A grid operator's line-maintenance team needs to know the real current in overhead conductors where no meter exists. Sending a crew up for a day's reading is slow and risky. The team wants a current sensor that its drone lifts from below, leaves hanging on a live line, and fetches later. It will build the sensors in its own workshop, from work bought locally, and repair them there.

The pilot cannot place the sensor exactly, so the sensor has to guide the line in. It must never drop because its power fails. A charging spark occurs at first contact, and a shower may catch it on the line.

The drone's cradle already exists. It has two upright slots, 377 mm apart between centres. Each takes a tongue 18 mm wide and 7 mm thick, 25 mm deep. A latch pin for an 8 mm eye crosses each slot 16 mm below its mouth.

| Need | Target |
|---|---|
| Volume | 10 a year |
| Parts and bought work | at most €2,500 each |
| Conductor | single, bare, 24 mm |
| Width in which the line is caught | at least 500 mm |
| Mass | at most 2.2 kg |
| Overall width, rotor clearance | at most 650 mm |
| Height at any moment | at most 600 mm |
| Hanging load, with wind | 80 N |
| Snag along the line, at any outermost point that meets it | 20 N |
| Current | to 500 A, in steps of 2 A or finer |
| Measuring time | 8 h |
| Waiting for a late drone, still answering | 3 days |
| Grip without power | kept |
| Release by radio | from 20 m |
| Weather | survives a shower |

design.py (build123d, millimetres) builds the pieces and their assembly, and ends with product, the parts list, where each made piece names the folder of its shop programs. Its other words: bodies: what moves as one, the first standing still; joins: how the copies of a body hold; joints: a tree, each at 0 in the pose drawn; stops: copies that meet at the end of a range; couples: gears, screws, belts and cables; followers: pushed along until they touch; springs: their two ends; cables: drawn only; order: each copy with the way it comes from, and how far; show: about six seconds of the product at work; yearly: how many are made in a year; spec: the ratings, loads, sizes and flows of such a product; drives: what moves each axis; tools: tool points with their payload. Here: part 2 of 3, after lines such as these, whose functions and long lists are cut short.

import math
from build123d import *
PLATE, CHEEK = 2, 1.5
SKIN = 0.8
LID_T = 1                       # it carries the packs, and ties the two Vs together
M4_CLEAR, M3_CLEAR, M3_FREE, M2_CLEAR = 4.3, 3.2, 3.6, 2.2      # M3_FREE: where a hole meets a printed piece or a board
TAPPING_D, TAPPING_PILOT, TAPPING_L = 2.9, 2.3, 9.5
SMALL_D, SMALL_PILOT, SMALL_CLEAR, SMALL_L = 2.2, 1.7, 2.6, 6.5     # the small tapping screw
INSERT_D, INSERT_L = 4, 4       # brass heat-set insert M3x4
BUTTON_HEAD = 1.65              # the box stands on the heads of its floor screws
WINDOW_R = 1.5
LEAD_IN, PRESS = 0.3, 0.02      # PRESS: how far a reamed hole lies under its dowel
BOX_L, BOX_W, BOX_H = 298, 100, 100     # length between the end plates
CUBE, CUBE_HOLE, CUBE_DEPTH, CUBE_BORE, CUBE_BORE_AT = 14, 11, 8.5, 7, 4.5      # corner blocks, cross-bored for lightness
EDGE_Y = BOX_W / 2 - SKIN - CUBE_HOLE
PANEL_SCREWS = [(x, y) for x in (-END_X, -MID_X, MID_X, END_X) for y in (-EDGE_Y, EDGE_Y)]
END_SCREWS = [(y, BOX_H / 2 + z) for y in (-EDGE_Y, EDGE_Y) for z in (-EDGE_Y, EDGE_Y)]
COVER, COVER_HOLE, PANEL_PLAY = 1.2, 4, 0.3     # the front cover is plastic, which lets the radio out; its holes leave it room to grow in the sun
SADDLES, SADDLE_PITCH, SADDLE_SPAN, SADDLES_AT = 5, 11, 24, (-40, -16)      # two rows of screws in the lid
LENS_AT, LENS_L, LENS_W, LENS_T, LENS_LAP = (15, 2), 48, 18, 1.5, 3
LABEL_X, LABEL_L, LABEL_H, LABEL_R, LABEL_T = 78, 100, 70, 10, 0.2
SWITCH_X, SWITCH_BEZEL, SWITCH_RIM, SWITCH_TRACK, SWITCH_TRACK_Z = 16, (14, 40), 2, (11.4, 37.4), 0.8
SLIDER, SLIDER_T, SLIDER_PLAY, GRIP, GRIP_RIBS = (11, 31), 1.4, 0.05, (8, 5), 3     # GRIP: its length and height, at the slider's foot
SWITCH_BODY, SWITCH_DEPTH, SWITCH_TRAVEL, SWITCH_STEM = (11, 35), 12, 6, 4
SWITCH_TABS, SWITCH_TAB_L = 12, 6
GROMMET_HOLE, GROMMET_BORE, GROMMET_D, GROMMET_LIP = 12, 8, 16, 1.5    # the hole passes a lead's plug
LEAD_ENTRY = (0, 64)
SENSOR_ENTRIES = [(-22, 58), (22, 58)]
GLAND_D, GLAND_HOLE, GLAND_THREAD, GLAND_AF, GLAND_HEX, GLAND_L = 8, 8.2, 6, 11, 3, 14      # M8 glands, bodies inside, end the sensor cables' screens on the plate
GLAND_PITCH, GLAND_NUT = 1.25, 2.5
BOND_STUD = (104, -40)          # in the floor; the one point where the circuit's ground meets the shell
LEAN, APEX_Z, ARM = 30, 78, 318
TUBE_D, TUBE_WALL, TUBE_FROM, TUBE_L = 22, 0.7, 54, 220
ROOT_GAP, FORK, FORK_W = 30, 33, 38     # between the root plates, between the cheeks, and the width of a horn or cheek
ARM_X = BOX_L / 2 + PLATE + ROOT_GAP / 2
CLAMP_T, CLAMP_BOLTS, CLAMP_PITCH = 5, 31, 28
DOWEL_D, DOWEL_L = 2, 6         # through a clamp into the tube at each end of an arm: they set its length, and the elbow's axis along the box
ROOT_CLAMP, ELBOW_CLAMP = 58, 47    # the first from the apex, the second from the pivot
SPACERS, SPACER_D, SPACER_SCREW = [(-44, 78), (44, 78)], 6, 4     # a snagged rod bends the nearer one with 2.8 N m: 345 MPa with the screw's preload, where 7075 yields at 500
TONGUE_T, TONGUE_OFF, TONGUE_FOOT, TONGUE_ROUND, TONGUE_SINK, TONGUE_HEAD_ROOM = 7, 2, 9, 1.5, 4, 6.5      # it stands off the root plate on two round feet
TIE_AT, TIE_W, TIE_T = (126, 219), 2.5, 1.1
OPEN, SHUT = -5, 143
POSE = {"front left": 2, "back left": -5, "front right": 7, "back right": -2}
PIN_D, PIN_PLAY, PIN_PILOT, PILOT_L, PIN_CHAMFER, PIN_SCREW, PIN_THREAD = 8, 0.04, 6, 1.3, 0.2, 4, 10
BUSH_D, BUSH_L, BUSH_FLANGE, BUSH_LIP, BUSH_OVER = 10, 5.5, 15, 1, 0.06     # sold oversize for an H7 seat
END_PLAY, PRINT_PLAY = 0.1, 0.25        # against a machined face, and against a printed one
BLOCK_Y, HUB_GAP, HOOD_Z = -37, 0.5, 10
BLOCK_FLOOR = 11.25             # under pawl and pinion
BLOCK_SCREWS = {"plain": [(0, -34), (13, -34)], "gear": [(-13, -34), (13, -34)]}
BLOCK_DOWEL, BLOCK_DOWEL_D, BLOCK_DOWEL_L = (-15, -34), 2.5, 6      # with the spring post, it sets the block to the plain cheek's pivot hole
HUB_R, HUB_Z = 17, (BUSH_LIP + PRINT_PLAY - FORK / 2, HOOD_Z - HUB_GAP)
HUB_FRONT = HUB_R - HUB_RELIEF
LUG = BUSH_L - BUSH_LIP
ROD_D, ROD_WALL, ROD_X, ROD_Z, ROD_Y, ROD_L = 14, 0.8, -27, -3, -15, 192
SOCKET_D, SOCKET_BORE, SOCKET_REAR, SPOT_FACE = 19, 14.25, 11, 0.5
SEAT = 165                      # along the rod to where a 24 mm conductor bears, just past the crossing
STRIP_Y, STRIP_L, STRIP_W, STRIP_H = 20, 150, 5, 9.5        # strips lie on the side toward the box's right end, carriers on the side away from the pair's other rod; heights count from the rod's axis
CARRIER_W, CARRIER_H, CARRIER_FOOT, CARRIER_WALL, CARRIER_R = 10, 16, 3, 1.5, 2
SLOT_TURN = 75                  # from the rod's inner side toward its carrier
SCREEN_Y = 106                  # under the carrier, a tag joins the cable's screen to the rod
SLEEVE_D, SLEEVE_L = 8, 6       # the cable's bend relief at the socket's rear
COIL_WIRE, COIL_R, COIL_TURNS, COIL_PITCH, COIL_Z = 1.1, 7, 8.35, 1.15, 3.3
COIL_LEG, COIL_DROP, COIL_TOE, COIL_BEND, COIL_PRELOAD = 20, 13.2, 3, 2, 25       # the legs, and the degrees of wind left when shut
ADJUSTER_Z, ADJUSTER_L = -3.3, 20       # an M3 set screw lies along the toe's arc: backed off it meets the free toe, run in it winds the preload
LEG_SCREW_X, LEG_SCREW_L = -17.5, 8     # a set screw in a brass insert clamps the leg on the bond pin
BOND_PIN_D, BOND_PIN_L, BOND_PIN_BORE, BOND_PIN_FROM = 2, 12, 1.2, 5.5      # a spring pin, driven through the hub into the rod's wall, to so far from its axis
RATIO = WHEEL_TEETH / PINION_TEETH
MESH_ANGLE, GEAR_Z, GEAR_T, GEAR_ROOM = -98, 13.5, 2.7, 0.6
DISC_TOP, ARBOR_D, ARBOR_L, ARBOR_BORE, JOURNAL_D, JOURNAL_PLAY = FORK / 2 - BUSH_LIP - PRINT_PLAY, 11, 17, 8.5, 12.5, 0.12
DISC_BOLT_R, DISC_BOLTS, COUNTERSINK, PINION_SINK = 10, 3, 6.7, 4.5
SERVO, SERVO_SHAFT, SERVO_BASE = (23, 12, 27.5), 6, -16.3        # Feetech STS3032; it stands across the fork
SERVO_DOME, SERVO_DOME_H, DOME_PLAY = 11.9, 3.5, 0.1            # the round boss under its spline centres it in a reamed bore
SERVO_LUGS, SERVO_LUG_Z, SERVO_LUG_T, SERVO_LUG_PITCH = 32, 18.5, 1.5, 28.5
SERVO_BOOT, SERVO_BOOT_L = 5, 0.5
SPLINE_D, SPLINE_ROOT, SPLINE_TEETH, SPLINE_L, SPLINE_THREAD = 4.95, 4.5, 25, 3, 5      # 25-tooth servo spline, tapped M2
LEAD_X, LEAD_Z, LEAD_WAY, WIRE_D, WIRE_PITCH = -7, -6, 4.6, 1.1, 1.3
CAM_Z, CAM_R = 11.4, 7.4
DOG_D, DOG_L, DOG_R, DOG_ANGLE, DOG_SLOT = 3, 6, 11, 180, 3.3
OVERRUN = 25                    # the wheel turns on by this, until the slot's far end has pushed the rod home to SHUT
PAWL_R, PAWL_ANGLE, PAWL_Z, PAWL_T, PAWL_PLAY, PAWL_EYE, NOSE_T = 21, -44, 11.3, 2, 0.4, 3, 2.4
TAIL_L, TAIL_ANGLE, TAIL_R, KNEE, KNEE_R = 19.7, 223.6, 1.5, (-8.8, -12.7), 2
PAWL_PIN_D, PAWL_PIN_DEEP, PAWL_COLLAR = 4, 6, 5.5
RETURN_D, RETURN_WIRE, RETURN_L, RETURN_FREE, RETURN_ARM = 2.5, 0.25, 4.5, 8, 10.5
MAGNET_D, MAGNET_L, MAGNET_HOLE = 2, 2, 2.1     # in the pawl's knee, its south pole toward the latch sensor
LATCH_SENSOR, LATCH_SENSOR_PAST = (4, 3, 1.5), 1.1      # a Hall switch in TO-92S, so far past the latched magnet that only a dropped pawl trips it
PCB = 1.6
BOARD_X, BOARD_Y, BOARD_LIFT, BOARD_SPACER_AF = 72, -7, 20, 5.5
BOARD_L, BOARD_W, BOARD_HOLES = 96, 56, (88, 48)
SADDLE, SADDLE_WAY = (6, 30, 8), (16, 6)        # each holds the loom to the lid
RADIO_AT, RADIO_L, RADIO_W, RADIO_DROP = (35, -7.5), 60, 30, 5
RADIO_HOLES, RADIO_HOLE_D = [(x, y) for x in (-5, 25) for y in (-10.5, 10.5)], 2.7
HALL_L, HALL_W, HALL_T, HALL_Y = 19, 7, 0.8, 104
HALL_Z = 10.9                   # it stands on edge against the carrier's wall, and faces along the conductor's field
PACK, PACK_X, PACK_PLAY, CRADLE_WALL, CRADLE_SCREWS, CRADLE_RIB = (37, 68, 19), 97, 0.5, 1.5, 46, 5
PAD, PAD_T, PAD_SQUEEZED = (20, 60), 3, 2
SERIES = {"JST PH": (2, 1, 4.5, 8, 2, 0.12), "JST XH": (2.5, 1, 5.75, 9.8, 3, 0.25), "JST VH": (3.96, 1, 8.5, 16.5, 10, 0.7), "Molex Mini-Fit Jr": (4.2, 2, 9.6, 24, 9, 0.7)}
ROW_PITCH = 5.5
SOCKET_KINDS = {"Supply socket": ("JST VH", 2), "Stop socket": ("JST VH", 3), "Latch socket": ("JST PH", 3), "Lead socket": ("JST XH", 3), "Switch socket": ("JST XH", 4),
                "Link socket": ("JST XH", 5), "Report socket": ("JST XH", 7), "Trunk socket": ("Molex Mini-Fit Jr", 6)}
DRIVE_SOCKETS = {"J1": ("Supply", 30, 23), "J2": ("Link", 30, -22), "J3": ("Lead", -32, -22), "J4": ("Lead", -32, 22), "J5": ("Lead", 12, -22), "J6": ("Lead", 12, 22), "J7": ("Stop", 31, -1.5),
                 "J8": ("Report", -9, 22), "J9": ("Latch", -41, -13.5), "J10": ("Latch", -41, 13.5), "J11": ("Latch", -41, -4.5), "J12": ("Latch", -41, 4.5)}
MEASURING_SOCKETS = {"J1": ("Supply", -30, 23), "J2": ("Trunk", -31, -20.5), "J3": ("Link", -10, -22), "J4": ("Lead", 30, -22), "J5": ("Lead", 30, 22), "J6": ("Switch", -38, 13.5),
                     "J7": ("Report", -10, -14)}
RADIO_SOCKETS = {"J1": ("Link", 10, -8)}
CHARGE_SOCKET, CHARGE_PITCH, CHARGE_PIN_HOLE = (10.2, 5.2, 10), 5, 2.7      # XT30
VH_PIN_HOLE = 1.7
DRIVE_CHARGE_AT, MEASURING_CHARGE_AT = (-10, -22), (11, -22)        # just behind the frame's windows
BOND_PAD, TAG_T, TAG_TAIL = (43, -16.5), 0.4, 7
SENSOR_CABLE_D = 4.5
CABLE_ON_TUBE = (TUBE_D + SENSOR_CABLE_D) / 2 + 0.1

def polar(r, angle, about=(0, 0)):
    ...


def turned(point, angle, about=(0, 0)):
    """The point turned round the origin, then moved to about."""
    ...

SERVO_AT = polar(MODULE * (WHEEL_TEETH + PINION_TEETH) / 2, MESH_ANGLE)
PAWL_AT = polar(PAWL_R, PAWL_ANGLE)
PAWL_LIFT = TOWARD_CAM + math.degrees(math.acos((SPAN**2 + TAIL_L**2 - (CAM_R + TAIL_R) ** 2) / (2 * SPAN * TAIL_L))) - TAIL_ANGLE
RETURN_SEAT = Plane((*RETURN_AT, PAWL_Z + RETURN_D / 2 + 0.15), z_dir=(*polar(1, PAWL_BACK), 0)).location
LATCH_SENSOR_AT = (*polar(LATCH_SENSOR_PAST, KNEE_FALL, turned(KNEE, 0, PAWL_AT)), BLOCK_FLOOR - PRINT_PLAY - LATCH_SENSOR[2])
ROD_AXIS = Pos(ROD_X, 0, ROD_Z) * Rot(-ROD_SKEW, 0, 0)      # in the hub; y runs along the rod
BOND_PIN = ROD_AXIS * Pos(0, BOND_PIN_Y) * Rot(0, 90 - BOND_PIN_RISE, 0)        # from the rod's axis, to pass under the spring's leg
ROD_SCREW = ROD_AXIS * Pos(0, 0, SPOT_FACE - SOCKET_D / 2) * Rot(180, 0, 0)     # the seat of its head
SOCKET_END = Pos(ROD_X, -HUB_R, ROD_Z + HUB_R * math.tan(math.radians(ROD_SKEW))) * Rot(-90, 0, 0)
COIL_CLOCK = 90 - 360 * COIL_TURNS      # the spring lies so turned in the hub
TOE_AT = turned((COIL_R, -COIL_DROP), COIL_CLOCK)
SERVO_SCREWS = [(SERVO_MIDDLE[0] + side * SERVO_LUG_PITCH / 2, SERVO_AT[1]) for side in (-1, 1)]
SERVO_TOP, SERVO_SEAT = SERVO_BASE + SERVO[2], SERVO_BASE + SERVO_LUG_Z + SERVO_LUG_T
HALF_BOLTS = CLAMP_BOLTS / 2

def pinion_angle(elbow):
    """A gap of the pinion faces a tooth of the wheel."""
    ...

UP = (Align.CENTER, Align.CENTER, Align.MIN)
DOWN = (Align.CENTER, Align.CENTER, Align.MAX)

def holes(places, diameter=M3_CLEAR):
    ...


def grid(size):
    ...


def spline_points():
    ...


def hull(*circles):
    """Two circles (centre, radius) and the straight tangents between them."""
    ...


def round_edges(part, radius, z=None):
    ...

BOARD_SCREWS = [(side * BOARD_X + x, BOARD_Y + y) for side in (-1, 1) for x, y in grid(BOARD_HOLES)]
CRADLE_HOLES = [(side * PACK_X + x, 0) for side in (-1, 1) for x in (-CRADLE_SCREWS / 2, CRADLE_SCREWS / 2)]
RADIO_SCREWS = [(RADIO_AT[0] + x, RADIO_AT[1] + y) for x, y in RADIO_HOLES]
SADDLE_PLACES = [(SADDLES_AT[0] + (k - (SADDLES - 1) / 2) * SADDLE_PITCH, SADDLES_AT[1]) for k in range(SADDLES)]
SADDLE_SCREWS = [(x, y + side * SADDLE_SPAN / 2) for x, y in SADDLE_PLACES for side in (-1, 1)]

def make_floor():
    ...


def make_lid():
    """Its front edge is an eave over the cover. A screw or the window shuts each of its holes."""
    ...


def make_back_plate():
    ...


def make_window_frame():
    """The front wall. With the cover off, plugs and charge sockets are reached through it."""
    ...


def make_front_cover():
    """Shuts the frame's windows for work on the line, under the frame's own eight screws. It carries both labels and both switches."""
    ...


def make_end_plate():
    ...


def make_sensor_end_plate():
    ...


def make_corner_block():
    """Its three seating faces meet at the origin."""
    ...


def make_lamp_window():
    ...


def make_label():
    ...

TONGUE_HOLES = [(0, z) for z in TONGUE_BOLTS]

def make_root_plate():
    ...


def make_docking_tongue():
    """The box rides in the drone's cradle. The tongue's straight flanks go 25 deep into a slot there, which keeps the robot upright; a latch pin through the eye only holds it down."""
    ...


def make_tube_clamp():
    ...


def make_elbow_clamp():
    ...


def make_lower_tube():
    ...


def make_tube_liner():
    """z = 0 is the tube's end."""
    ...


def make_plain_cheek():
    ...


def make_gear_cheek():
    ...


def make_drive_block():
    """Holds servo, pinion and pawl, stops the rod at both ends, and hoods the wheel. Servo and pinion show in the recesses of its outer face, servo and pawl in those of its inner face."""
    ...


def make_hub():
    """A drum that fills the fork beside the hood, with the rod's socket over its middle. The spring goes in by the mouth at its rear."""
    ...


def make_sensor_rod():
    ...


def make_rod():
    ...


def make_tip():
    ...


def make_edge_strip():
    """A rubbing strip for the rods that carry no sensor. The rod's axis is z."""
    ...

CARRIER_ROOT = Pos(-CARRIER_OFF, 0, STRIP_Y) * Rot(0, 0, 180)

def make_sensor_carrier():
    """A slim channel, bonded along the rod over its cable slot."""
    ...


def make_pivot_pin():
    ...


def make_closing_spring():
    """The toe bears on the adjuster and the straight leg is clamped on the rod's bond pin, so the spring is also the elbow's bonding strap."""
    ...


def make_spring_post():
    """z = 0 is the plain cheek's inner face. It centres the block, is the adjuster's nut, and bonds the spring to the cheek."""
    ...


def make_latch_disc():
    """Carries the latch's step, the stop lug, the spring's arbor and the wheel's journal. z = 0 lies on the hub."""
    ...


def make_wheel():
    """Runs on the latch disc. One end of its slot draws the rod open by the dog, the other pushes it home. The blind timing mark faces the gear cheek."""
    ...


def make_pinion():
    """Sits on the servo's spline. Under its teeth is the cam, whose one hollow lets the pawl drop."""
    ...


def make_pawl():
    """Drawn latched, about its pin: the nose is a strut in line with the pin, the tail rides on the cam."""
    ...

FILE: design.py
def make_pawl_pin():
    """z = 0 is the block's floor; the collar keeps the pawl down and bears on the gear cheek."""
    shank, collar = (PAWL_PIN_D - PIN_PLAY) / 2, PAWL_T + PAWL_PLAY
    with BuildPart() as pin:
        with Locations((0, 0, -PAWL_PIN_DEEP)):
            Cylinder(shank, PAWL_PIN_DEEP + FORK / 2 - BLOCK_FLOOR + CHEEK, align=UP)
        chamfer(round_edges(pin, shank), LEAD_IN)
        with Locations((0, 0, collar)):
            Cylinder(PAWL_COLLAR / 2, FORK / 2 - BLOCK_FLOOR - collar, align=UP)
    return pin.part


def make_pawl_spring():
    with BuildPart() as spring:
        Cylinder(RETURN_D / 2, RETURN_L, align=UP)
        Hole(RETURN_D / 2 - RETURN_WIRE)
    return spring.part


# ---- Electrics
def make_loom_saddle():
    """z = 0 lies against the lid."""
    with BuildPart() as saddle:
        with BuildSketch():
            SlotOverall(SADDLE[1], SADDLE[0], rotation=90)
        extrude(amount=-SADDLE[2])
        with BuildSketch(Plane.YZ):
            RectangleRounded(SADDLE_WAY[0], 2 * SADDLE_WAY[1], 2)
        extrude(amount=SADDLE[0], both=True, mode=Mode.SUBTRACT)
        with GridLocations(0, SADDLE_SPAN, 1, 2):
            Hole(SMALL_PILOT / 2)
    return saddle.part


def make_pack_cradle():
    """An open basket. Its rim, at z = 0, lies against the lid."""
    wide, long, deep = PACK[0] + 2 * PACK_PLAY, PACK[1] + 2 * PACK_PLAY, PACK[2] + PAD_SQUEEZED
    posts = [(-CRADLE_SCREWS / 2, 0), (CRADLE_SCREWS / 2, 0)]
    window = long / 2 - 2 * CRADLE_RIB
    with BuildPart() as cradle:
        with BuildSketch():
            RectangleRounded(wide + 2 * CRADLE_WALL, long + 2 * CRADLE_WALL, 2)
            add(holes(posts, 2 * INSERT_D + 0.4))
        extrude(amount=-deep - CRADLE_WALL)
        Box(wide, long, deep, align=DOWN, mode=Mode.SUBTRACT)
        with BuildSketch(), GridLocations(0, long / 2, 1, 2):
            RectangleRounded(wide - 2 * CRADLE_RIB, window, 4)
        extrude(amount=-deep - CRADLE_WALL, mode=Mode.SUBTRACT)
        with BuildSketch(Plane.YZ), Locations((0, -deep / 2)), GridLocations(long / 2, 0, 2, 1):
            RectangleRounded(window, deep - 2 * CRADLE_RIB, 4)
        extrude(amount=wide, both=True, mode=Mode.SUBTRACT)
        with BuildSketch(Plane.XZ), Locations((0, -deep / 2)):
            RectangleRounded(wide - 2 * CRADLE_RIB, deep - 2 * CRADLE_RIB, 4)
        extrude(amount=long, both=True, mode=Mode.SUBTRACT)
        with Locations((0, long / 2, 0)):       # the leads' notch
            Box(14, 4 * CRADLE_WALL, deep / 2, align=DOWN, mode=Mode.SUBTRACT)
        extrude(holes(posts, INSERT_D), -INSERT_L - 2, mode=Mode.SUBTRACT)
    return cradle.part


def make_pack_pad():
    """Drawn free; the pack squeezes it by a third."""
    with BuildPart() as pad:
        with BuildSketch():
            RectangleRounded(*PAD, 3)
        extrude(amount=PAD_T)
    return pad.part


def circuit_board(length, width, thickness, screws=(), diameter=M3_CLEAR, charge_at=None, sockets=()):
    with BuildPart() as board:
        Box(length, width, thickness, align=UP)
        if screws:
            extrude(holes(screws, diameter), thickness, mode=Mode.SUBTRACT)
        if charge_at:
            with Locations(charge_at), GridLocations(CHARGE_PITCH, 0, 2, 1):
                Hole(CHARGE_PIN_HOLE / 2)
        for kind, x, y in sockets:
            series, ways = SOCKET_KINDS[f"{kind} socket"]
            if series == "JST VH":
                with Locations((x, y)), GridLocations(SERIES[series][0], 0, ways, 1):
                    Hole(VH_PIN_HOLE / 2)
    return board.part


def make_drive_board():
    return circuit_board(BOARD_L, BOARD_W, PCB, grid(BOARD_HOLES), charge_at=DRIVE_CHARGE_AT, sockets=DRIVE_SOCKETS.values())


def make_measuring_board():
    return circuit_board(BOARD_L, BOARD_W, PCB, grid(BOARD_HOLES), charge_at=MEASURING_CHARGE_AT, sockets=MEASURING_SOCKETS.values())


def make_radio_board():
    return circuit_board(RADIO_L, RADIO_W, PCB, RADIO_HOLES, RADIO_HOLE_D)


def make_hall_board():
    return circuit_board(HALL_L, HALL_W, HALL_T)


# ---- Bought parts
def make_servo():
    """About its output shaft; z = 0 is the top of the round boss on the case."""
    middle = SERVO[0] / 2 - SERVO_SHAFT
    with BuildPart() as servo:
        with BuildSketch(Plane.XY.offset(-SERVO[2])), Locations((middle, 0)):
            RectangleRounded(*SERVO[:2], 1)
        extrude(amount=SERVO[2] - SERVO_DOME_H)
        Cylinder(SERVO_DOME / 2, SERVO_DOME_H, align=DOWN)
        chamfer(round_edges(servo, SERVO_DOME / 2, 0), 0.5)
        with BuildSketch(Plane.XY.offset(SERVO_LUG_Z - SERVO[2])), Locations((middle, 0)):
            RectangleRounded(SERVO_LUGS, SERVO[1] - 2, 1)
            with GridLocations(SERVO_LUG_PITCH, 0, 2, 1):
                Circle(SMALL_CLEAR / 2, mode=Mode.SUBTRACT)
        extrude(amount=SERVO_LUG_T)
        with Locations(Plane.YZ.offset(-SERVO_SHAFT) * Pos(0, LEAD_Z - SERVO_TOP)):
            Cylinder(SERVO_BOOT / 2, SERVO_BOOT_L, align=DOWN)
        Cylinder(SPLINE_D / 2 + 0.05, SPLINE_THREAD, align=DOWN, mode=Mode.SUBTRACT)
    return servo.part


def make_servo_spline():
    with BuildPart() as spline:
        with BuildSketch():
            Polygon(*spline_points(), align=None)
        extrude(amount=SPLINE_L)
        Cylinder(SPLINE_D / 2, SPLINE_THREAD, align=DOWN)
        with Locations((0, 0, SPLINE_L)):
            Hole(2 / 2, SPLINE_THREAD)
    return spline.part


def make_bush():
    """z = 0 is the underside of the flange."""
    with BuildPart() as bush:
        Cylinder(BUSH_FLANGE / 2, BUSH_LIP, align=UP)
        Cylinder((BUSH_D + BUSH_OVER) / 2, LUG, align=DOWN)
        Hole(PIN_D / 2 + 0.01)
    return bush.part


def make_pack():
    with BuildPart() as pack:
        with BuildSketch(Plane.XZ):
            RectangleRounded(PACK[0], PACK[2], 8, align=(Align.CENTER, Align.MAX))
        extrude(amount=PACK[1] / 2, both=True)
    return pack.part


def make_switch():
    """z = 0 is the panel's face. The slot for the slider's stem ends its travel."""
    with BuildPart() as switch:
        with BuildSketch():
            RectangleRounded(*SWITCH_BEZEL, 1)
        extrude(amount=SWITCH_RIM)
        with BuildSketch():
            RectangleRounded(*SWITCH_BODY, WINDOW_R)
        extrude(amount=-SWITCH_DEPTH)
        with BuildSketch(Plane.YZ):     # barbs
            Polygon((0, -COVER), (SWITCH_BODY[1] / 2 + 0.7, -COVER), (SWITCH_BODY[1] / 2, -COVER - 5), (0, -COVER - 5), align=None)
            mirror(about=Plane.YZ)
        extrude(amount=2.5, both=True)
        with Locations((0, 0, -SWITCH_DEPTH)), GridLocations(0, SWITCH_TABS, 1, 2):
            Box(4.8, 0.8, SWITCH_TAB_L, align=DOWN)
        with Locations((0, 0, SWITCH_TRACK_Z)):
            Box(*SWITCH_TRACK, SWITCH_RIM, align=UP, mode=Mode.SUBTRACT)
            Box(SWITCH_STEM + 2 * SLIDER_PLAY, SWITCH_STEM + SWITCH_TRAVEL, SWITCH_STEM, align=DOWN, mode=Mode.SUBTRACT)
        with Locations((0, 0, SWITCH_TRACK_Z - SWITCH_STEM / 2)):
            Box(2 * (SWITCH_STEM + SLIDER_PLAY), SWITCH_STEM + SWITCH_TRAVEL, SWITCH_STEM / 2, align=DOWN, mode=Mode.SUBTRACT)
    return switch.part


def make_switch_slider():
    """z = 0 is the floor of its track."""
    with BuildPart() as slider:
        with Locations((0, 0, SLIDER_PLAY)):
            Box(*SLIDER, SLIDER_T, align=UP)
            with Locations((0, (GRIP[0] - SLIDER[1]) / 2)):
                Box(SLIDER[0], *GRIP, align=UP)
                with Locations(Pos(0, 0, GRIP[1]) * Rot(0, 90, 0)), GridLocations(0, GRIP[0] / GRIP_RIBS, 1, GRIP_RIBS):
                    Cylinder(0.8, SLIDER[0])
            Box(SWITCH_STEM, SWITCH_STEM, SWITCH_STEM, align=DOWN)
        with Locations((0, 0, -SWITCH_STEM / 2 - SLIDER_PLAY)):
            Box(2 * SWITCH_STEM, SWITCH_STEM, SWITCH_STEM / 2 - 2 * SLIDER_PLAY, align=DOWN)
    return slider.part


def make_socket(kind):
    # Socket and plug are drawn as one piece
    series, ways = SOCKET_KINDS[kind]
    pitch, rows, width, height = SERIES[series][:4]
    row = pitch * ways / rows
    with BuildPart() as socket:
        Box(row + min(pitch, 2.5) / rows, width, 0.6 * height, align=UP)
        Box(row + 1 / rows, width - 1.6 / rows, height, align=UP)
    return socket.part


def make_charge_socket():
    with BuildPart() as socket:
        Box(*CHARGE_SOCKET, align=UP)
        chamfer(socket.edges().filter_by(Axis.Z).group_by(Axis.X)[0], 1.5)
        with Locations((0, 0, CHARGE_SOCKET[2])), GridLocations(CHARGE_PITCH, 0, 2, 1):
            Hole(1, 6)
    return socket.part


def make_latch_sensor():
    with BuildPart() as sensor:
        Box(*LATCH_SENSOR, align=UP)
        chamfer(sensor.edges().filter_by(Axis.Y).group_by(Axis.Z)[-1], 0.6)
    return sensor.part


def make_tag(d):
    """A solder tag for a screw of that diameter; its tail points to +x."""
    with BuildPart() as tag:
        with BuildSketch():
            Circle(d)
            Rectangle(TAG_TAIL, d, align=(Align.MIN, Align.CENTER))
            Circle(d / 2 + 0.1, mode=Mode.SUBTRACT)
        extrude(amount=TAG_T)
    return tag.part


def make_cable_sleeve():
    """z = 0 is the socket's rear face; the barb springs out behind it."""
    bore, waist = SENSOR_CABLE_D / 2, SOCKET_REAR / 2
    with BuildPart() as sleeve:
        with BuildSketch(Plane.XZ):
            Polygon((bore, -SLEEVE_L), (SLEEVE_D / 2 - 0.5, -SLEEVE_L), (SLEEVE_D / 2, -1), (waist + 0.7, -1), (waist + 0.7, 0), (waist, 0),
                    (waist, 1.1), (waist + 0.6, 1.5), (waist - 0.7, 4), (bore, 4), align=None)
        revolve(axis=Axis.Z)
    return sleeve.part


def make_grommet():
    with BuildPart() as grommet:
        Cylinder(GROMMET_D / 2, PLATE + 2 * GROMMET_LIP)
        fillet(grommet.edges().filter_by(GeomType.CIRCLE), 1)
        Cylinder(GROMMET_D / 2, PLATE, mode=Mode.SUBTRACT)
        Cylinder(GROMMET_HOLE / 2, PLATE)
        Hole(GROMMET_BORE / 2)
    return grommet.part


def make_screen_gland():
    """z = 0 bears on the plate. Its cap draws a contact cone onto the cable's screen, all round."""
    with BuildPart() as gland:
        with BuildSketch():
            RegularPolygon(GLAND_AF / 2, 6, major_radius=False)
        extrude(amount=GLAND_HEX)
        with BuildSketch(Plane.XY.offset(GLAND_HEX + 2)):
            RegularPolygon(GLAND_AF / 2, 6, major_radius=False)
        extrude(amount=2 * GLAND_HEX)
        Cylinder(GLAND_AF / 2 - 0.5, GLAND_L, align=UP)
        fillet(round_edges(gland, GLAND_AF / 2 - 0.5, GLAND_L), 2)
        Cylinder(GLAND_D / 2, GLAND_THREAD, align=DOWN)
        Hole(SENSOR_CABLE_D / 2 + 0.1)
    return gland.part


def make_cable_tie():
    """Round the tube, and the cable on its -x side."""
    loop = lambda more: hull(((0, 0), TUBE_D / 2 + more), ((-CABLE_ON_TUBE, 0), SENSOR_CABLE_D / 2 + 0.1 + more))
    with BuildPart() as tie:
        extrude(loop(TIE_T), TIE_W / 2, both=True)
        with Locations((-CABLE_ON_TUBE - SENSOR_CABLE_D / 2, 0)):
            Box(4, 4.5, 4.5, align=(Align.MAX, Align.CENTER, Align.CENTER))
        extrude(loop(0), TIE_W, both=True, mode=Mode.SUBTRACT)
    return tie.part


def make_screw(d, length, head_d, head_h, key, crown=0.0):
    """crown: the share of the head's height that is domed."""
    with BuildPart() as screw:
        Cylinder(d / 2, length, align=DOWN)
        with BuildSketch(Plane.XZ):
            with BuildLine():
                rim, top = (head_d / 2, head_h * (1 - crown)), (head_d * (0.22 if crown > 0.5 else 0.33), head_h)
                Polyline(top, (0, head_h), (0, 0), (head_d / 2, 0), rim)
                RadiusArc(top, rim, head_d * crown * 0.65)
            make_face()
        revolve(axis=Axis.Z)
        with BuildSketch(Plane.XY.offset(head_h)):
            if key:
                RegularPolygon(key / 2, 6, major_radius=False)
            else:
                Rectangle(d, d / 4)
                Rectangle(d / 4, d)
        extrude(amount=-head_h * 0.6, mode=Mode.SUBTRACT)
    return screw.part


def make_button_screw(d, length):
    return make_screw(d, length, *{2.5: (4.7, 1.4, 1.5), 3: (5.7, BUTTON_HEAD, 2), 4: (7.6, 2.2, 2.5)}[d], crown=0.8)


def make_tapping_screw(length, d=TAPPING_D):
    return make_screw(d, length, *{2.2: (4.2, 1.8), 2.9: (5.5, 2.4)}[d], 0, crown=0.45)


def make_cap_screw(d, length, head_d):
    with BuildPart() as screw:
        Cylinder(d / 2, length, align=DOWN)
        Cylinder(head_d / 2, d, align=UP)
        with BuildSketch(Plane.XY.offset(d)):
            RegularPolygon((d - 0.5) / 2, 6, major_radius=False)
        extrude(amount=-0.55 * d, mode=Mode.SUBTRACT)
    return screw.part


def make_countersunk_screw(d, length, head_d, key):
    with BuildPart() as screw:
        Cylinder(d / 2, length, align=DOWN)
        Cone(d / 2, head_d / 2, (head_d - d) / 2, align=DOWN)
        with BuildSketch():
            RegularPolygon(key / 2, 6, major_radius=False)
        extrude(amount=-0.55 * key, mode=Mode.SUBTRACT)
    return screw.part


def make_nut(d, across, height, collar=0.0):
    with BuildPart() as nut:
        with BuildSketch():
            RegularPolygon(across / 2, 6, major_radius=False)
        extrude(amount=height)
        Cylinder(across / 2 - 0.2, height + collar, align=UP)
        Hole(d / 2)
    return nut.part


def make_sleeve(d, length, bore=0.0, align=UP):
    """Pins, set screws, inserts, spacers and magnets."""
    with BuildPart() as sleeve:
        Cylinder(d / 2, length, align=align)
        if bore:
            Hole(bore / 2)
    return sleeve.part


# ---- Places
FLIP = Rot(180, 0, 0)
UPRIGHT = Plane.YZ.location
BOX = Pos(0, 0, BUTTON_HEAD)
LID = BOX * Pos(0, 0, BOX_H - SKIN)
FRONT = BOX * Pos(0, SKIN - BOX_W / 2, BOX_H / 2) * Plane.XZ.location
BACK_SIDE = Rot(0, 0, 180) * FRONT
FACE = FRONT * Pos(0, 0, SKIN + COVER)
ENDS = [Rot(0, 0, turn) * BOX * Pos(BOX_L / 2, 0, 0) * UPRIGHT for turn in (180, 0)]        # left and right; z points outward
ROOT_PLATES = [end * Pos(0, 0, PLATE + ROOT_GAP) for end in ENDS]
ELBOWS = [BOX * Pos(end * ARM_X, 0, APEX_Z) * Rot(0, 0, turn) * UPRIGHT * Rot(0, 0, LEAN) * Pos(0, ARM) for end in (-1, 1) for turn in (0, 180)]
HUBS = [elbow * Rot(0, 0, -angle) for elbow, angle in zip(ELBOWS, POSE.values())]

PINIONS = [elbow * Pos(*SERVO_AT) * Rot(0, 0, pinion_angle(angle)) for elbow, angle in zip(ELBOWS, POSE.values())]
ALONG_Y = Rot(-90, 0, 0)
RODS = [hub * ROD_AXIS * ALONG_Y * Rot(0, 0, 180) for hub in HUBS]      # z along the rod, -x toward the pivot
STRIPS = [rod * Pos(0, 0, STRIP_Y) * Rot(0, 0, turn) for rod, turn in zip(RODS, (0, 180))]
SENSORS = [rod * Rot(0, 0, SLOT_TURN) for rod in RODS[2:]]
CARRIERS = [rod * CARRIER_ROOT for rod in RODS[2:]]
HALLS = [carrier * Plane((CARRIER_WALL - CARRIER_W / 2, HALL_Z, HALL_Y - STRIP_Y), x_dir=(0, 0, 1), z_dir=(1, 0, 0)).location for carrier in CARRIERS]
STATIONS = (ROOT_CLAMP - ARM, ROOT_CLAMP + CLAMP_PITCH - ARM, -ELBOW_CLAMP - CLAMP_PITCH, -ELBOW_CLAMP)
ROOT_CLAMPS, ELBOW_CLAMPS = [[elbow * Pos(0, y) * ALONG_Y for elbow in ELBOWS for y in stations] for stations in (STATIONS[:2], STATIONS[2:])]
# Clamp bolts: heads outward at the roots, and toward -x at the elbows
HEADS_UP = [(False, False), (True, True), (True, False), (False, True)]
ROOT_SEATS, ELBOW_SEATS = [[elbow * Pos(x, y) * (Pos() if up[k] else FLIP) for elbow, up in zip(ELBOWS, HEADS_UP) for y in STATIONS[2 * k:2 * k + 2] for x in (-HALF_BOLTS, HALF_BOLTS)] for k in (0, 1)]
DISC_SCREWS = [polar(DISC_BOLT_R, 360 * k / DISC_BOLTS) for k in range(DISC_BOLTS)]
OUTSIDE, ROOT_OUTSIDE = Pos(0, 0, FORK / 2 + CHEEK), Pos(0, 0, ROOT_GAP / 2 + PLATE)
PAWLS = [elbow * Pos(*PAWL_AT, PAWL_Z) * Rot(0, 0, PAWL_LIFT) for elbow in ELBOWS]
SCREEN_TAGS = [rod * Plane((-ROD_D / 2, 0, SCREEN_Y), x_dir=(0, 0, -1), z_dir=(-1, 0, 0)).location for rod in SENSORS]
INNER_FLOOR = BOX * Pos(0, 0, SKIN)
BOND_TAG = INNER_FLOOR * Pos(*BOND_STUD)
DRIVE_BOARD, MEASURING_BOARD = [INNER_FLOOR * Pos(side * BOARD_X, BOARD_Y, BOARD_LIFT) for side in (-1, 1)]
CHARGE_SOCKETS = [DRIVE_BOARD * Pos(*DRIVE_CHARGE_AT, PCB), MEASURING_BOARD * Pos(*MEASURING_CHARGE_AT, PCB)]
RADIO = LID * Pos(*RADIO_AT, -RADIO_DROP - PCB)
CRADLES = [LID * Pos(side * PACK_X, 0) for side in (-1, 1)]
PACKS = [cradle * Pos(0, 0, -PAD_SQUEEZED) for cradle in CRADLES]
SWITCHES = [FACE * Pos(side * SWITCH_X, 0) for side in (-1, 1)]
SLIDERS = [switch * Pos(0, -SWITCH_TRAVEL / 2, SWITCH_TRACK_Z) for switch in SWITCHES]
GROMMETS = [end * Pos(*LEAD_ENTRY, PLATE / 2) for end in ENDS]
SOCKETS = {(board, name): (f"{kind} socket", place * Pos(x, y) * face) for board, place, face, table in (
    ("Drive board", DRIVE_BOARD, Pos(0, 0, PCB), DRIVE_SOCKETS), ("Measuring board", MEASURING_BOARD, Pos(0, 0, PCB), MEASURING_SOCKETS),
    ("Radio board", RADIO, FLIP, RADIO_SOCKETS)) for name, (kind, x, y) in table.items()}


def corner_place(x, y, z):
    """The corner block under the panel screws at x, y and z; its thick side faces the nearest end."""
    sx, sy, sz = (math.copysign(1, v) for v in (x, y, z))
    corner = (x + sx * CUBE_HOLE, y + sy * CUBE_HOLE, BOX_H / 2 + z + sz * CUBE_HOLE)
    return BOX * Plane(corner, x_dir=(-sx, 0, 0) if sx * sy * sz < 0 else (0, -sy, 0), z_dir=(0, 0, -sz)).location


def adjuster_place(angle):
    """The set screw's tip touches the toe of the spring."""
    return Plane.YZ.offset(turned(TOE_AT, -angle)[0] + COIL_WIRE / 2 + ADJUSTER_L).location * Pos(PAWL_AT[1], ADJUSTER_Z)


def each(part, places):
    return [place * part for place in places]


def on(frames, points, then=Pos()):
    return [frame * Pos(*p) * then for frame in frames for p in points]


def sockets(kind):
    return each(make_socket(kind), [place for its_kind, place in SOCKETS.values() if its_kind == kind])


if __name__ == "__main__":
    top, on_skin, on_lid, under = Pos(0, 0, PLATE), Pos(0, 0, SKIN), Pos(0, 0, LID_T), Pos(0, 0, -FORK / 2 - CHEEK)
    assembly = Compound(children=[
        BOX * make_floor(),  # Floor-1
        LID * make_lid(),  # Lid-1
        FRONT * make_window_frame(),  # Window frame-1
        FRONT * on_skin * make_front_cover(),  # Front cover-1
        BACK_SIDE * make_back_plate(),  # Back plate-1
        ENDS[0] * make_end_plate(),  # End plate-1
        ENDS[1] * make_sensor_end_plate(),  # Sensor end plate-1
        *each(make_corner_block(), [corner_place(x, y, z) for z in (-EDGE_Y, EDGE_Y) for x, y in PANEL_SCREWS]),  # Corner block
        *each(make_button_screw(3, 8), on([BOX], PANEL_SCREWS, FLIP) + on([LID * on_lid, FACE, BACK_SIDE * on_skin], PANEL_SCREWS) + on(ENDS, END_SCREWS, top)),  # Panel screw
        LID * Pos(*LENS_AT, LID_T) * make_lamp_window(),  # Lamp window-1
        *each(make_label(), on([FACE], [(-LABEL_X, 0), (LABEL_X, 0)])),  # Label
        *each(make_grommet(), GROMMETS),  # Grommet
        *each(make_screen_gland(), on(ENDS[1:], SENSOR_ENTRIES, FLIP)),  # Screen gland
        *each(make_nut(GLAND_D, GLAND_AF, GLAND_NUT), on(ENDS[1:], SENSOR_ENTRIES, top)),  # Gland nut
        *each(make_root_plate(), ROOT_PLATES),  # Root plate
        *each(make_sleeve(SPACER_D, ROOT_GAP, SPACER_SCREW), on(ENDS, SPACERS, top)),  # Root spacer
        *each(make_button_screw(SPACER_SCREW, 10), on(ENDS, SPACERS, FLIP) + on(ROOT_PLATES, SPACERS, top)),  # Spacer screw
        *each(make_docking_tongue(), [plate * top for plate in ROOT_PLATES]),  # Docking tongue
        *each(make_button_screw(3, 12), on(ROOT_PLATES, TONGUE_HOLES, Pos(0, 0, PLATE + TONGUE_OFF + TONGUE_T - TONGUE_SINK))),  # Tongue bolt
        *each(make_lower_tube(), [elbow * Pos(0, TUBE_FROM - ARM) * ALONG_Y for elbow in ELBOWS]),  # Lower tube
        *each(make_tube_liner(), on(ELBOWS, [(0, TUBE_FROM - ARM)], ALONG_Y * FLIP) + on(ELBOWS, [(0, TUBE_FROM + TUBE_L - ARM)], ALONG_Y)),  # Tube liner
        *each(make_tube_clamp(), ROOT_CLAMPS),  # Tube clamp
        *each(make_elbow_clamp(), ELBOW_CLAMPS),  # Elbow clamp
        *each(make_sleeve(DOWEL_D, DOWEL_L), on(ELBOWS, [(0, y, -ROOT_GAP / 2) for y in STATIONS[1:3]])),  # Tube dowel
        *each(make_cap_screw(3, 40, 5.5), [seat * ROOT_OUTSIDE for seat in ROOT_SEATS] + [seat * OUTSIDE for seat in ELBOW_SEATS]),  # Clamp bolt
        *each(make_nut(3, 5.5, 2.4, 1.6), [seat * FLIP * ROOT_OUTSIDE for seat in ROOT_SEATS] + on(ROOT_PLATES, TONGUE_HOLES, FLIP)),  # Lock nut
        *each(make_nut(3, 5.5, 2.4), [seat * FLIP * OUTSIDE for seat in ELBOW_SEATS]),  # Elbow nut
        *each(make_cable_tie(), on(ELBOWS[2:], [(0, d - ARM) for d in TIE_AT], ALONG_Y)),  # Cable tie
        *each(make_plain_cheek(), [elbow * under for elbow in ELBOWS]),  # Plain cheek
        *each(make_gear_cheek(), [elbow * Pos(0, 0, FORK / 2) for elbow in ELBOWS]),  # Gear cheek
        *each(make_drive_block(), ELBOWS),  # Drive block
        *each(make_sleeve(BLOCK_DOWEL_D, BLOCK_DOWEL_L), on(ELBOWS, [BLOCK_DOWEL], under)),  # Block dowel
        *each(make_tapping_screw(TAPPING_L), on(ELBOWS, BLOCK_SCREWS["plain"], FLIP * OUTSIDE) + on(ELBOWS, BLOCK_SCREWS["gear"], OUTSIDE)),  # Block screw
        *each(make_pivot_pin(), ELBOWS),  # Pivot pin
        *each(make_button_screw(PIN_SCREW, 8), [elbow * end * OUTSIDE for end in (FLIP, Pos()) for elbow in ELBOWS]),  # Pivot screw
        *each(make_hub(), HUBS),  # Hub
        *each(make_bush(), on(HUBS, [(0, 0, HUB_Z[0])], FLIP) + on(HUBS, [(0, 0, DISC_TOP)])),  # Bush
        *each(make_closing_spring(), [hub * Rot(0, 0, COIL_CLOCK) for hub in HUBS]),  # Closing spring
        *each(make_sleeve(BOND_PIN_D, BOND_PIN_L, BOND_PIN_BORE), [hub * BOND_PIN * Pos(0, 0, BOND_PIN_FROM) for hub in HUBS]),  # Bond pin
        *each(make_spring_post(), on(ELBOWS, [(*PAWL_AT, -FORK / 2)])),  # Spring post
        *each(make_sleeve(3, ADJUSTER_L, align=DOWN), [elbow * adjuster_place(angle) for elbow, angle in zip(ELBOWS, POSE.values())]),  # Spring adjuster
        *each(make_sleeve(3, LEG_SCREW_L, align=DOWN), on(HUBS, [(LEG_SCREW_X, COIL_R + COIL_WIRE / 2 + LEG_SCREW_L, COIL_Z)], ALONG_Y)),  # Leg screw
        *each(make_rod(), on(RODS[:2], [(0, 0, ROD_Y)])),  # Rod
        *each(make_sensor_rod(), on(SENSORS, [(0, 0, ROD_Y)])),  # Sensor rod
        *each(make_tip(), on(RODS, [(0, 0, ROD_Y + ROD_L)])),  # Tip
        *each(make_tapping_screw(6.5), [hub * ROD_SCREW for hub in HUBS]),  # Rod screw
        *each(make_edge_strip(), STRIPS),  # Edge strip
        *each(make_sensor_carrier(), CARRIERS),  # Sensor carrier
        *each(make_tag(SMALL_D), SCREEN_TAGS),  # Screen tag
        *each(make_tapping_screw(4.5, SMALL_D), on(SCREEN_TAGS, [(0, 0, TAG_T)])),  # Screen screw
        *each(make_cable_sleeve(), [hub * SOCKET_END for hub in HUBS[2:]]),  # Cable sleeve
        *each(make_hall_board(), HALLS),  # Hall board
        *each(make_latch_disc(), on(HUBS, [(0, 0, HUB_Z[1])])),  # Latch disc
        *each(make_countersunk_screw(3, 8, COUNTERSINK, 2), on(HUBS, DISC_SCREWS, Pos(0, 0, GEAR_Z - END_PLAY))),  # Disc screw
        *each(make_sleeve(INSERT_D, INSERT_L, 3, DOWN), on(HUBS, DISC_SCREWS, Pos(0, 0, HUB_Z[1])) + on(HUBS, [(LEG_SCREW_X, HUB_FRONT, COIL_Z)], ALONG_Y) + on([LID], CRADLE_HOLES)),  # Insert
        *each(make_sleeve(DOG_D, DOG_L), on(HUBS, [(*polar(DOG_R, DOG_ANGLE), HOOD_Z)])),  # Dog pin
        *each(make_wheel(), on(HUBS, [(0, 0, GEAR_Z)])),  # Wheel
        *each(make_servo(), on(ELBOWS, [(*SERVO_AT, SERVO_TOP)])),  # Servo
        *each(make_tapping_screw(SMALL_L, SMALL_D), on(ELBOWS, SERVO_SCREWS, Pos(0, 0, SERVO_SEAT - SERVO_LUG_T) * FLIP)),  # Servo screw
        *each(make_servo_spline(), on(PINIONS, [(0, 0, SERVO_TOP)])),  # Servo spline
        *each(make_pinion(), on(PINIONS, [(0, 0, CAM_Z)])),  # Pinion
        *each(make_countersunk_screw(2, 6, PINION_SINK, 1.3), on(PINIONS, [(0, 0, GEAR_Z + GEAR_T)])),  # Pinion screw
        *each(make_pawl(), PAWLS),  # Pawl
        *each(make_sleeve(MAGNET_D, MAGNET_L), on(PAWLS, [KNEE])),  # Pawl magnet
        *each(make_latch_sensor(), on(ELBOWS, [LATCH_SENSOR_AT])),  # Latch sensor
        *each(make_pawl_pin(), on(ELBOWS, [(*PAWL_AT, BLOCK_FLOOR)])),  # Pawl pin
        *each(make_pawl_spring(), [elbow * RETURN_SEAT for elbow in ELBOWS]),  # Pawl spring
        *each(make_nut(3, BOARD_SPACER_AF, BOARD_LIFT), on([INNER_FLOOR], BOARD_SCREWS)),  # Board spacer
        DRIVE_BOARD * make_drive_board(),  # Drive board-1
        MEASURING_BOARD * make_measuring_board(),  # Measuring board-1
        *each(make_button_screw(3, 8), on([BOX], BOARD_SCREWS, FLIP) + on([INNER_FLOOR], BOARD_SCREWS, Pos(0, 0, BOARD_LIFT + PCB))),  # Board screw
        *each(make_loom_saddle(), on([LID], SADDLE_PLACES)),  # Loom saddle
        *each(make_tapping_screw(SMALL_L, SMALL_D), on([LID], SADDLE_SCREWS, on_lid)),  # Saddle screw
        RADIO * make_radio_board(),  # Radio board-1
        *each(make_sleeve(4.5, RADIO_DROP, RADIO_HOLE_D), on([RADIO], RADIO_HOLES, Pos(0, 0, PCB))),  # Radio spacer
        *each(make_button_screw(2.5, 12), on([LID], RADIO_SCREWS, on_lid)),  # Radio bolt
        *each(make_nut(2.5, 5, 2), on([RADIO], RADIO_HOLES, FLIP)),  # Radio nut
        *sockets("Supply socket"),  # Supply socket
        *sockets("Stop socket"),  # Stop socket
        *sockets("Latch socket"),  # Latch socket
        *sockets("Lead socket"),  # Lead socket
        *sockets("Switch socket"),  # Switch socket
        *sockets("Link socket"),  # Link socket
        *sockets("Report socket"),  # Report socket
        *sockets("Trunk socket"),  # Trunk socket
        *each(make_charge_socket(), CHARGE_SOCKETS),  # Charge socket
        BOX * Pos(*BOND_STUD) * FLIP * make_button_screw(3, 8),  # Bond screw-1
        BOND_TAG * make_tag(3),  # Bond tag-1
        BOND_TAG * Pos(0, 0, TAG_T) * make_nut(3, 5.5, 2.4, 1.6),  # Bond nut-1
        *each(make_pack_cradle(), CRADLES),  # Pack cradle
        *each(make_button_screw(3, 6), on([LID], CRADLE_HOLES, on_lid)),  # Insert screw
        *each(make_pack_pad(), on(CRADLES, [(0, 0, -PAD_T)])),  # Pack pad
        *each(make_pack(), PACKS),  # Battery pack
        *each(make_switch(), SWITCHES),  # Switch
        *each(make_switch_slider(), SLIDERS),  # Switch slider
    ])


# ---- The product
def named(piece, *numbers):
    return [f"{piece}-{n}" for n in numbers]


def share(piece, k, each_has, after=0):
    """The copies of a piece that belong to arm, end or panel number k, counted from 0."""
    return named(piece, *range(after + k * each_has + 1, after + (k + 1) * each_has + 1))


def at(frame, *point):
    return [round(v, 3) for v in (frame * Pos(*point)).position]


def way(frame, *direction):
    return [round(v, 5) for v in (frame * Pos(*direction)).position - frame.position]


def put(copies, frame=None, direction=(0, 0, 1), travel=30):
    step = {"put": [copies] if isinstance(copies, str) else copies}
    return step | ({"from": way(frame, *direction), "travel": travel} if frame else {})


X, Y, Z, MINUS_X, MINUS_Y, MINUS_Z = (1, 0, 0), (0, 1, 0), (0, 0, 1), (-1, 0, 0), (0, -1, 0), (0, 0, -1)
SERVO_STALL, SERVO_RATED, SERVO_SPEED, MESH_YIELD = 0.44, 0.147, 660, 0.95    # N m and degrees a second at 6 V
PACK_VOLTS, SERVO_VOLTS, SERVO_AMPS = 7.4, 6, 1.2
OWN_WEIGHT = 1700
LINE_PULL = 80          # newtons that the four shut rods bear in wind
SOCKET_COPIES = {key: f"{kind}-{[k for k, s in SOCKETS.items() if s[0] == kind].index(key) + 1}" for key, (kind, _) in SOCKETS.items()}
ROD_COPIES = ["Rod-1", "Rod-2", "Sensor rod-1", "Sensor rod-2"]
CARRIER_COPIES = ["Sensor carrier-1", "Sensor carrier-2"]
END_COPIES = ["End plate-1", "Sensor end plate-1"]

bodies, joins, joints, stops, couples, followers, springs, drives, tools, order = {"box": []}, [], [], [], [], [], [], [], [], []
for k, (arm, angle) in enumerate(POSE.items()):
    elbow, hub, rod, n = ELBOWS[k], HUBS[k], ROD_COPIES[k], k + 1
    sensor = [CARRIER_COPIES[k - 2], *(f"{piece}-{k - 1}" for piece in ("Hall board", "Screen tag", "Screen screw", "Cable sleeve"))] if k >= 2 else []
    strip = [] if sensor else [f"Edge strip-{n}"]
    hub_inserts, leg_insert, clamps = share("Insert", k, 3), f"Insert-{12 + n}", share("Tube clamp", k, 2) + share("Elbow clamp", k, 2)
    bodies[f"{arm} rod"] = [f"Hub-{n}", rod, f"Tip-{n}", f"Rod screw-{n}", f"Latch disc-{n}", f"Dog pin-{n}", *named("Bush", n, n + 4), *share("Disc screw", k, 3), *hub_inserts,
                            leg_insert, f"Leg screw-{n}", f"Bond pin-{n}", *sensor, *strip]
    bodies[f"{arm} wheel"] = [f"Wheel-{n}"]
    bodies[f"{arm} pinion"] = [f"Pinion-{n}", f"Servo spline-{n}", f"Pinion screw-{n}"]
    bodies[f"{arm} pawl"] = [f"Pawl-{n}", f"Pawl magnet-{n}"]
    joins += [[rod, f"Hub-{n}", "glue"], [f"Tip-{n}", rod, "glue"], [f"Bush-{n}", f"Hub-{n}", "press"], [f"Bush-{n + 4}", f"Latch disc-{n}", "press"], [f"Dog pin-{n}", f"Latch disc-{n}", "press"]]
    joins += [[liner, f"Lower tube-{n}", "glue"] for liner in named("Tube liner", n, n + 4)]
    joins += [[f"Pawl magnet-{n}", f"Pawl-{n}", "glue"], [f"Latch sensor-{n}", f"Drive block-{n}", "glue"]]
    joins += [[dowel, clamp, "press"] for dowel, clamp in zip(share("Tube dowel", k, 2), clamps[1:3])]
    joins += [[f"{piece}-{n}", f"Plain cheek-{n}", "press"] for piece in ("Spring post", "Block dowel")] + [[f"Bond pin-{n}", copy, "press"] for copy in (f"Hub-{n}", rod)]
    joins += [[insert, f"Hub-{n}", "press"] for insert in (*hub_inserts, leg_insert)]
    joins += [[clamp, f"Lower tube-{n}", "clamp"] for clamp in clamps] + [[copy, rod, "glue"] for copy in strip]
    joins += [[sensor[0], rod, "glue"], [sensor[1], sensor[0], "glue"]] if sensor else []     # board and cable end are potted in the carrier
    # The driven wheel pays the rod out from OPEN to SHUT, then turns on by OVERRUN: the cam frees the pawl, and a rod that hangs back is pushed home
    joints += [
        {"name": f"{arm} elbow", "type": "hinge", "on": "box", "moves": f"{arm} wheel", "at": at(elbow, 0, 0, 0), "axis": way(elbow, *MINUS_Z), "range": [OPEN - angle, SHUT + OVERRUN - angle]},
        {"name": f"{arm} overrun", "type": "hinge", "on": f"{arm} wheel", "moves": f"{arm} rod", "at": at(elbow, 0, 0, 0), "axis": way(elbow, *MINUS_Z), "range": [-OVERRUN, 0]},
        {"name": f"{arm} pinion", "type": "hinge", "on": "box", "moves": f"{arm} pinion", "at": at(elbow, *SERVO_AT, GEAR_Z), "axis": way(elbow, *Z)},
        {"name": f"{arm} pawl", "type": "hinge", "on": "box", "moves": f"{arm} pawl", "at": at(elbow, *PAWL_AT, PAWL_Z), "axis": way(elbow, *Z), "range": [-round(PAWL_LIFT + 0.5, 1), 0.5]}]
    stops += [{"joint": f"{arm} elbow", "at": OPEN - angle, "between": [f"Hub-{n}", f"Drive block-{n}"]}, {"joint": f"{arm} overrun", "at": 0, "between": [f"Dog pin-{n}", f"Wheel-{n}"]}]
    couples += [{"follows": f"{arm} pinion", "drive": f"{arm} elbow", "ratio": RATIO, "between": [f"Pinion-{n}", f"Wheel-{n}"]}]
    followers += [{"joint": f"{arm} pawl", "between": [f"Pawl-{n}", f"Pinion-{n}"], "toward": -1}, {"joint": f"{arm} overrun", "between": [f"Latch disc-{n}", f"Drive block-{n}"], "toward": 1}]
    springs += [{"copy": f"Closing spring-{n}", "from": ["box", at(hub, *TOE_AT, ADJUSTER_Z)], "to": [f"{arm} rod", at(hub, -COIL_LEG, COIL_R, COIL_Z)]},
                {"copy": f"Pawl spring-{n}", "from": [f"{arm} pawl", at(elbow * RETURN_SEAT, 0, 0, 0)], "to": ["box", at(elbow * RETURN_SEAT, 0, 0, RETURN_L)]}]
    # One servo works both: its first turn back from PARK lifts the pawl, the rest winds the rod open against the spring, with 0.12 N m at most
    servo = [f"Servo-{n}", f"Servo spline-{n}"]
    # There is no brake: the pawl holds the latched rod without current, and elsewhere the servo holds it
    drives += [{"joint": f"{arm} elbow", "by": servo, "rated": round(SERVO_RATED * RATIO * MESH_YIELD, 2), "peak": round(SERVO_STALL * RATIO * MESH_YIELD, 2), "speed": round(SERVO_SPEED / RATIO)}]
    # The payload is a quarter of the robot's own weight as it hangs, which the pawl bears and the servo never lifts
    tools += [{"on": rod, "at": at(RODS[k], -ROD_D / 2, 0, SEAT), "payload_kg": OWN_WEIGHT / 4000}]

    heads = Z if HEADS_UP[k][1] else MINUS_Z
    # The pawl is lowered beside its spring and pushed back against it; the pinion goes on with the servo at its open end, and its cam then keeps the pawl lifted.
    # The adjuster goes in early, its end 6 proud of the block, and clocks the post while the plain cheek is pressed on.
    # The finger goes in with the rod shut and the spring free, whose toe comes down in front of the adjuster's tip. With disc and pin in, the rod is swung open.
    # That clears the adjuster's axis, and it is run in until it lies 1 under the face: the preload. The rod is drawn open and the spring wound at every step
    # The wheel is laid in with the rod on its open stop and the two timing marks side by side.
    order += [
        *([{"group": f"{arm} sensor", "steps": [put(sensor[0]), put(sensor[1], CARRIERS[k - 2], MINUS_Y)]}] if sensor else []),
        {"group": f"{arm} finger", "steps": [
            put(f"Hub-{n}"), put(hub_inserts, hub), put(leg_insert, hub, Y), put(f"Bush-{n}", hub, MINUS_Z), put(rod, RODS[k], Z, 50),
            put(f"Rod screw-{n}", hub * ROD_SCREW), put(f"Bond pin-{n}", hub * BOND_PIN), put(f"Closing spring-{n}", hub, X, 40), put(f"Leg screw-{n}", hub, Y), put(f"Tip-{n}", RODS[k]),
            *([put(sensor[4], hub, MINUS_Y), *(put(copy, SENSORS[k - 2], MINUS_X) for copy in sensor[2:4]), put(f"@{arm} sensor", CARRIERS[k - 2], Y)] if sensor else [put(strip, STRIPS[k], Y)])]},
        {"group": f"{arm} disc", "steps": [put(f"Latch disc-{n}"), put(f"Dog pin-{n}", elbow)]},
        {"group": f"{arm} cheek", "steps": [put(f"Plain cheek-{n}"), put(f"Block dowel-{n}", elbow)]},
        {"group": f"{arm} pawl", "steps": [put(f"Pawl-{n}"), put(f"Pawl magnet-{n}", elbow, MINUS_Z)]},
        {"group": f"{arm} tube", "steps": [put(f"Lower tube-{n}"), put(clamps[2], elbow, Y, 45), put(clamps[3], elbow, Y), put(clamps[1], elbow, MINUS_Y, 45), put(clamps[0], elbow, MINUS_Y),
                                           put(share("Tube dowel", k, 2), elbow, MINUS_Z), put(f"Tube liner-{n}", elbow, MINUS_Y), put(f"Tube liner-{n + 4}", elbow, Y)]},
        {"group": f"{arm} arm", "steps": [
            put(f"Drive block-{n}"), put(f"Latch sensor-{n}", elbow, MINUS_Y),
            put(f"Spring post-{n}", elbow, MINUS_Z), put(f"Spring adjuster-{n}", elbow, X),
            put(servo, elbow, MINUS_Z, 40), put(share("Servo screw", k, 2), elbow, MINUS_Z), put(f"@{arm} cheek", elbow, MINUS_Z), put(share("Block screw", k, 2), elbow, MINUS_Z),
            {"put": [f"Pawl spring-{n}"], "path": [way(elbow * RETURN_SEAT, 0, 0, -RETURN_L - 1), way(elbow, 0, 0, 30)]},
            {"put": [f"@{arm} pawl"], "path": [way(elbow * RETURN_SEAT, 0, 0, RETURN_L - RETURN_FREE - 0.5), way(elbow, 0, 0, 30)]},
            put(f"Pawl pin-{n}", elbow), put(f"Pinion-{n}", elbow), put(f"Pinion screw-{n}", elbow),
            put(f"@{arm} finger", elbow, Y, 60), put(f"@{arm} disc", elbow, Z, 40), put(share("Disc screw", k, 3), elbow),
            put(f"Pivot pin-{n}", elbow, Z, 50), put(f"Pivot screw-{n}", elbow, MINUS_Z), put(f"Wheel-{n}", elbow), put(f"Bush-{n + 4}", elbow),
            put(f"@{arm} tube", elbow, Z, 40), put(f"Gear cheek-{n}", elbow),
            put(share("Block screw", k, 2, 8), elbow), put(f"Pivot screw-{n + 4}", elbow),
            put(share("Clamp bolt", k, 4, 16), elbow, heads, 50), put(share("Elbow nut", k, 4), elbow, [-v for v in heads])]}]

for e, end in enumerate(ENDS):
    arms = (2 * e, 2 * e + 1)
    root = lambda piece: [copy for k in arms for copy in share(piece, k, 4)]
    order += [{"group": f"end {e + 1}", "steps": [
        put(END_COPIES[e]), put(f"Grommet-{e + 1}", end), *([put(named("Screen gland", 1, 2), end, MINUS_Z), put(named("Gland nut", 1, 2), end)] if e else []),
        put(share("Root spacer", e, 2), end), put(share("Spacer screw", e, 2), end, MINUS_Z),
        put([f"@{list(POSE)[k]} arm" for k in arms], end, Z, 60), put(f"@root plate {e + 1}", end), put(share("Spacer screw", e, 2, 4), end),
        put(root("Clamp bolt"), end, Z, 50), put(root("Lock nut"), end, MINUS_Z)]}]
    order.insert(-1, {"group": f"root plate {e + 1}", "steps": [
        put(f"Root plate-{e + 1}"), put(f"Docking tongue-{e + 1}", end), put(share("Tongue bolt", e, 2), end), put(share("Lock nut", e, 2, 16), end, MINUS_Z)]})

SOCKET_COPIES |= {("Drive board", "charge"): "Charge socket-1", ("Measuring board", "charge"): "Charge socket-2"}
sockets_of = lambda board: [copy for (owner, _), copy in SOCKET_COPIES.items() if owner == board]
blocks_at = lambda level, side: share("Corner block", level, 8)[side::2]

order += [
    *[{"group": board, "steps": [put(f"{board}-1"), put(sockets_of(board), BOX, side)]} for board, side in (("Drive board", Z), ("Measuring board", Z), ("Radio board", MINUS_Z))],
    *[{"group": f"pack {p + 1}", "steps": [put(f"Pack cradle-{p + 1}"), put(share("Insert", p, 2, 16), BOX), put(f"Battery pack-{p + 1}", BOX)]} for p in (0, 1)],
    {"group": "lid", "steps": [
        put("Lid-1"), put("Lamp window-1", BOX), put(named("Pack pad", 1, 2), BOX, MINUS_Z), put(share("Radio bolt", 0, 4), BOX), put(share("Radio spacer", 0, 4), BOX, MINUS_Z), put("@Radio board", BOX, MINUS_Z),
        put(share("Radio nut", 0, 4), BOX, MINUS_Z), put(["@pack 1", "@pack 2"], BOX, MINUS_Z), put(share("Insert screw", 0, 4), BOX),
        put(share("Loom saddle", 0, SADDLES), BOX, MINUS_Z), put(share("Saddle screw", 0, 2 * SADDLES), BOX), put(blocks_at(1, 0), BOX, MINUS_Z), put(share("Panel screw", 1, 8)[::2], BOX)]},
    {"group": "back", "steps": [put("Back plate-1"), put(blocks_at(1, 1), BOX, MINUS_Y), put(share("Panel screw", 3, 8)[1::2], BOX, Y)]},
    {"group": "cover", "steps": [put("Front cover-1"), *[put([f"Switch-{n}", f"Switch slider-{n}"], FACE) for n in (1, 2)], put(named("Label", 1, 2), FACE)]},
    put("Floor-1"), put(share("Corner block", 0, 8), BOX), put(share("Panel screw", 0, 8), BOX, MINUS_Z), put("Bond screw-1", BOX, MINUS_Z), put("Bond tag-1", BOX), put("Bond nut-1", BOX),
    put(share("Board spacer", 0, 8), BOX), put(share("Board screw", 0, 8), BOX, MINUS_Z), put(["@Drive board", "@Measuring board"], BOX), put(share("Board screw", 1, 8), BOX),
    put("@back", BOX, Y, 40), put(share("Panel screw", 3, 8)[::2], BOX, Y), put("@lid", BOX, Z, 40), put(share("Panel screw", 1, 8)[1::2], BOX),
    *[step for e, end in enumerate(ENDS) for step in (put(f"@end {e + 1}", end), put(share("Panel screw", e, 4, 32), end, Z, 50))],
    # The leads are plugged in through the open front, the two switches' last, through the frame's windows
    put("Window frame-1", FACE), put("@cover", FACE, Z, 40), put(share("Panel screw", 2, 8), FACE),
    {"put": share("Cable tie", 0, 4), "in_place": "tied"}]

for n, name in enumerate(("drive switch", "measuring switch"), 1):      # each is drawn on; its own detent keeps it at either end
    slider, pair = SLIDERS[n - 1], [f"Switch slider-{n}", f"Switch-{n}"]
    bodies[f"{name} slider"] = pair[:1]
    joints += [{"name": name, "type": "slide", "on": "box", "moves": f"{name} slider", "at": at(slider, 0, 0, 0), "axis": way(slider, *Y), "range": [0, SWITCH_TRAVEL], "holds_by": pair}]
    stops += [{"joint": name, "at": end, "between": pair} for end in (0, SWITCH_TRAVEL)]

joins += [[copy, "Lid-1", "glue"] for copy in named("Pack pad", 1, 2)]
joins += [["Lamp window-1", "Lid-1", "glue"], *[[f"Label-{n}", "Front cover-1", "glue"] for n in (1, 2)], *[[f"Switch-{n}", "Front cover-1", "snap"] for n in (1, 2)]]
joins += [[insert, f"Pack cradle-{p + 1}", "press"] for p in (0, 1) for insert in share("Insert", p, 2, 16)]
joins += [[copy, f"{board}-1", "solder"] for (board, _), copy in SOCKET_COPIES.items()]
joins += [[f"Cable tie-{n + 1}", f"Lower tube-{3 + n // 2}", "tie"] for n in range(4)]


def cable(d, finish, *points):
    """points: (body, frame, place, heading); without a heading the cable runs smoothly from its neighbour before to the one after."""
    places = [Vector(at(p[1], *p[2])) for p in points]
    heading = lambda k: Vector(way(points[k][1], *points[k][3])) if len(points[k]) > 3 else (places[k] - places[k - 1]).normalized() + (places[k + 1] - places[k]).normalized()
    return {"d": d, "finish": finish, "through": [[p[0], list(places[k]), [round(v, 3) for v in heading(k).normalized()]] for k, p in enumerate(points)]}


def plug(board, name, heading, pin=None):
    """The cable's end in a socket's plug: in its middle, or at one pin."""
    kind, place = SOCKETS[f"{board} board", name]
    series, ways = SOCKET_KINDS[kind]
    pitch, rows, _, height = SERIES[series][:4]
    row, k = divmod((pin or 1) - 1, ways // rows)
    return "box", place, ((k - (ways / rows - 1) / 2) * pitch if pin else 0, ((rows - 1) / 2 - row) * ROW_PITCH, height), heading


def in_box(*points):
    return [("box", BOX, p[:3], p[3:]) if len(p) > 3 else ("box", BOX, p) for p in points]
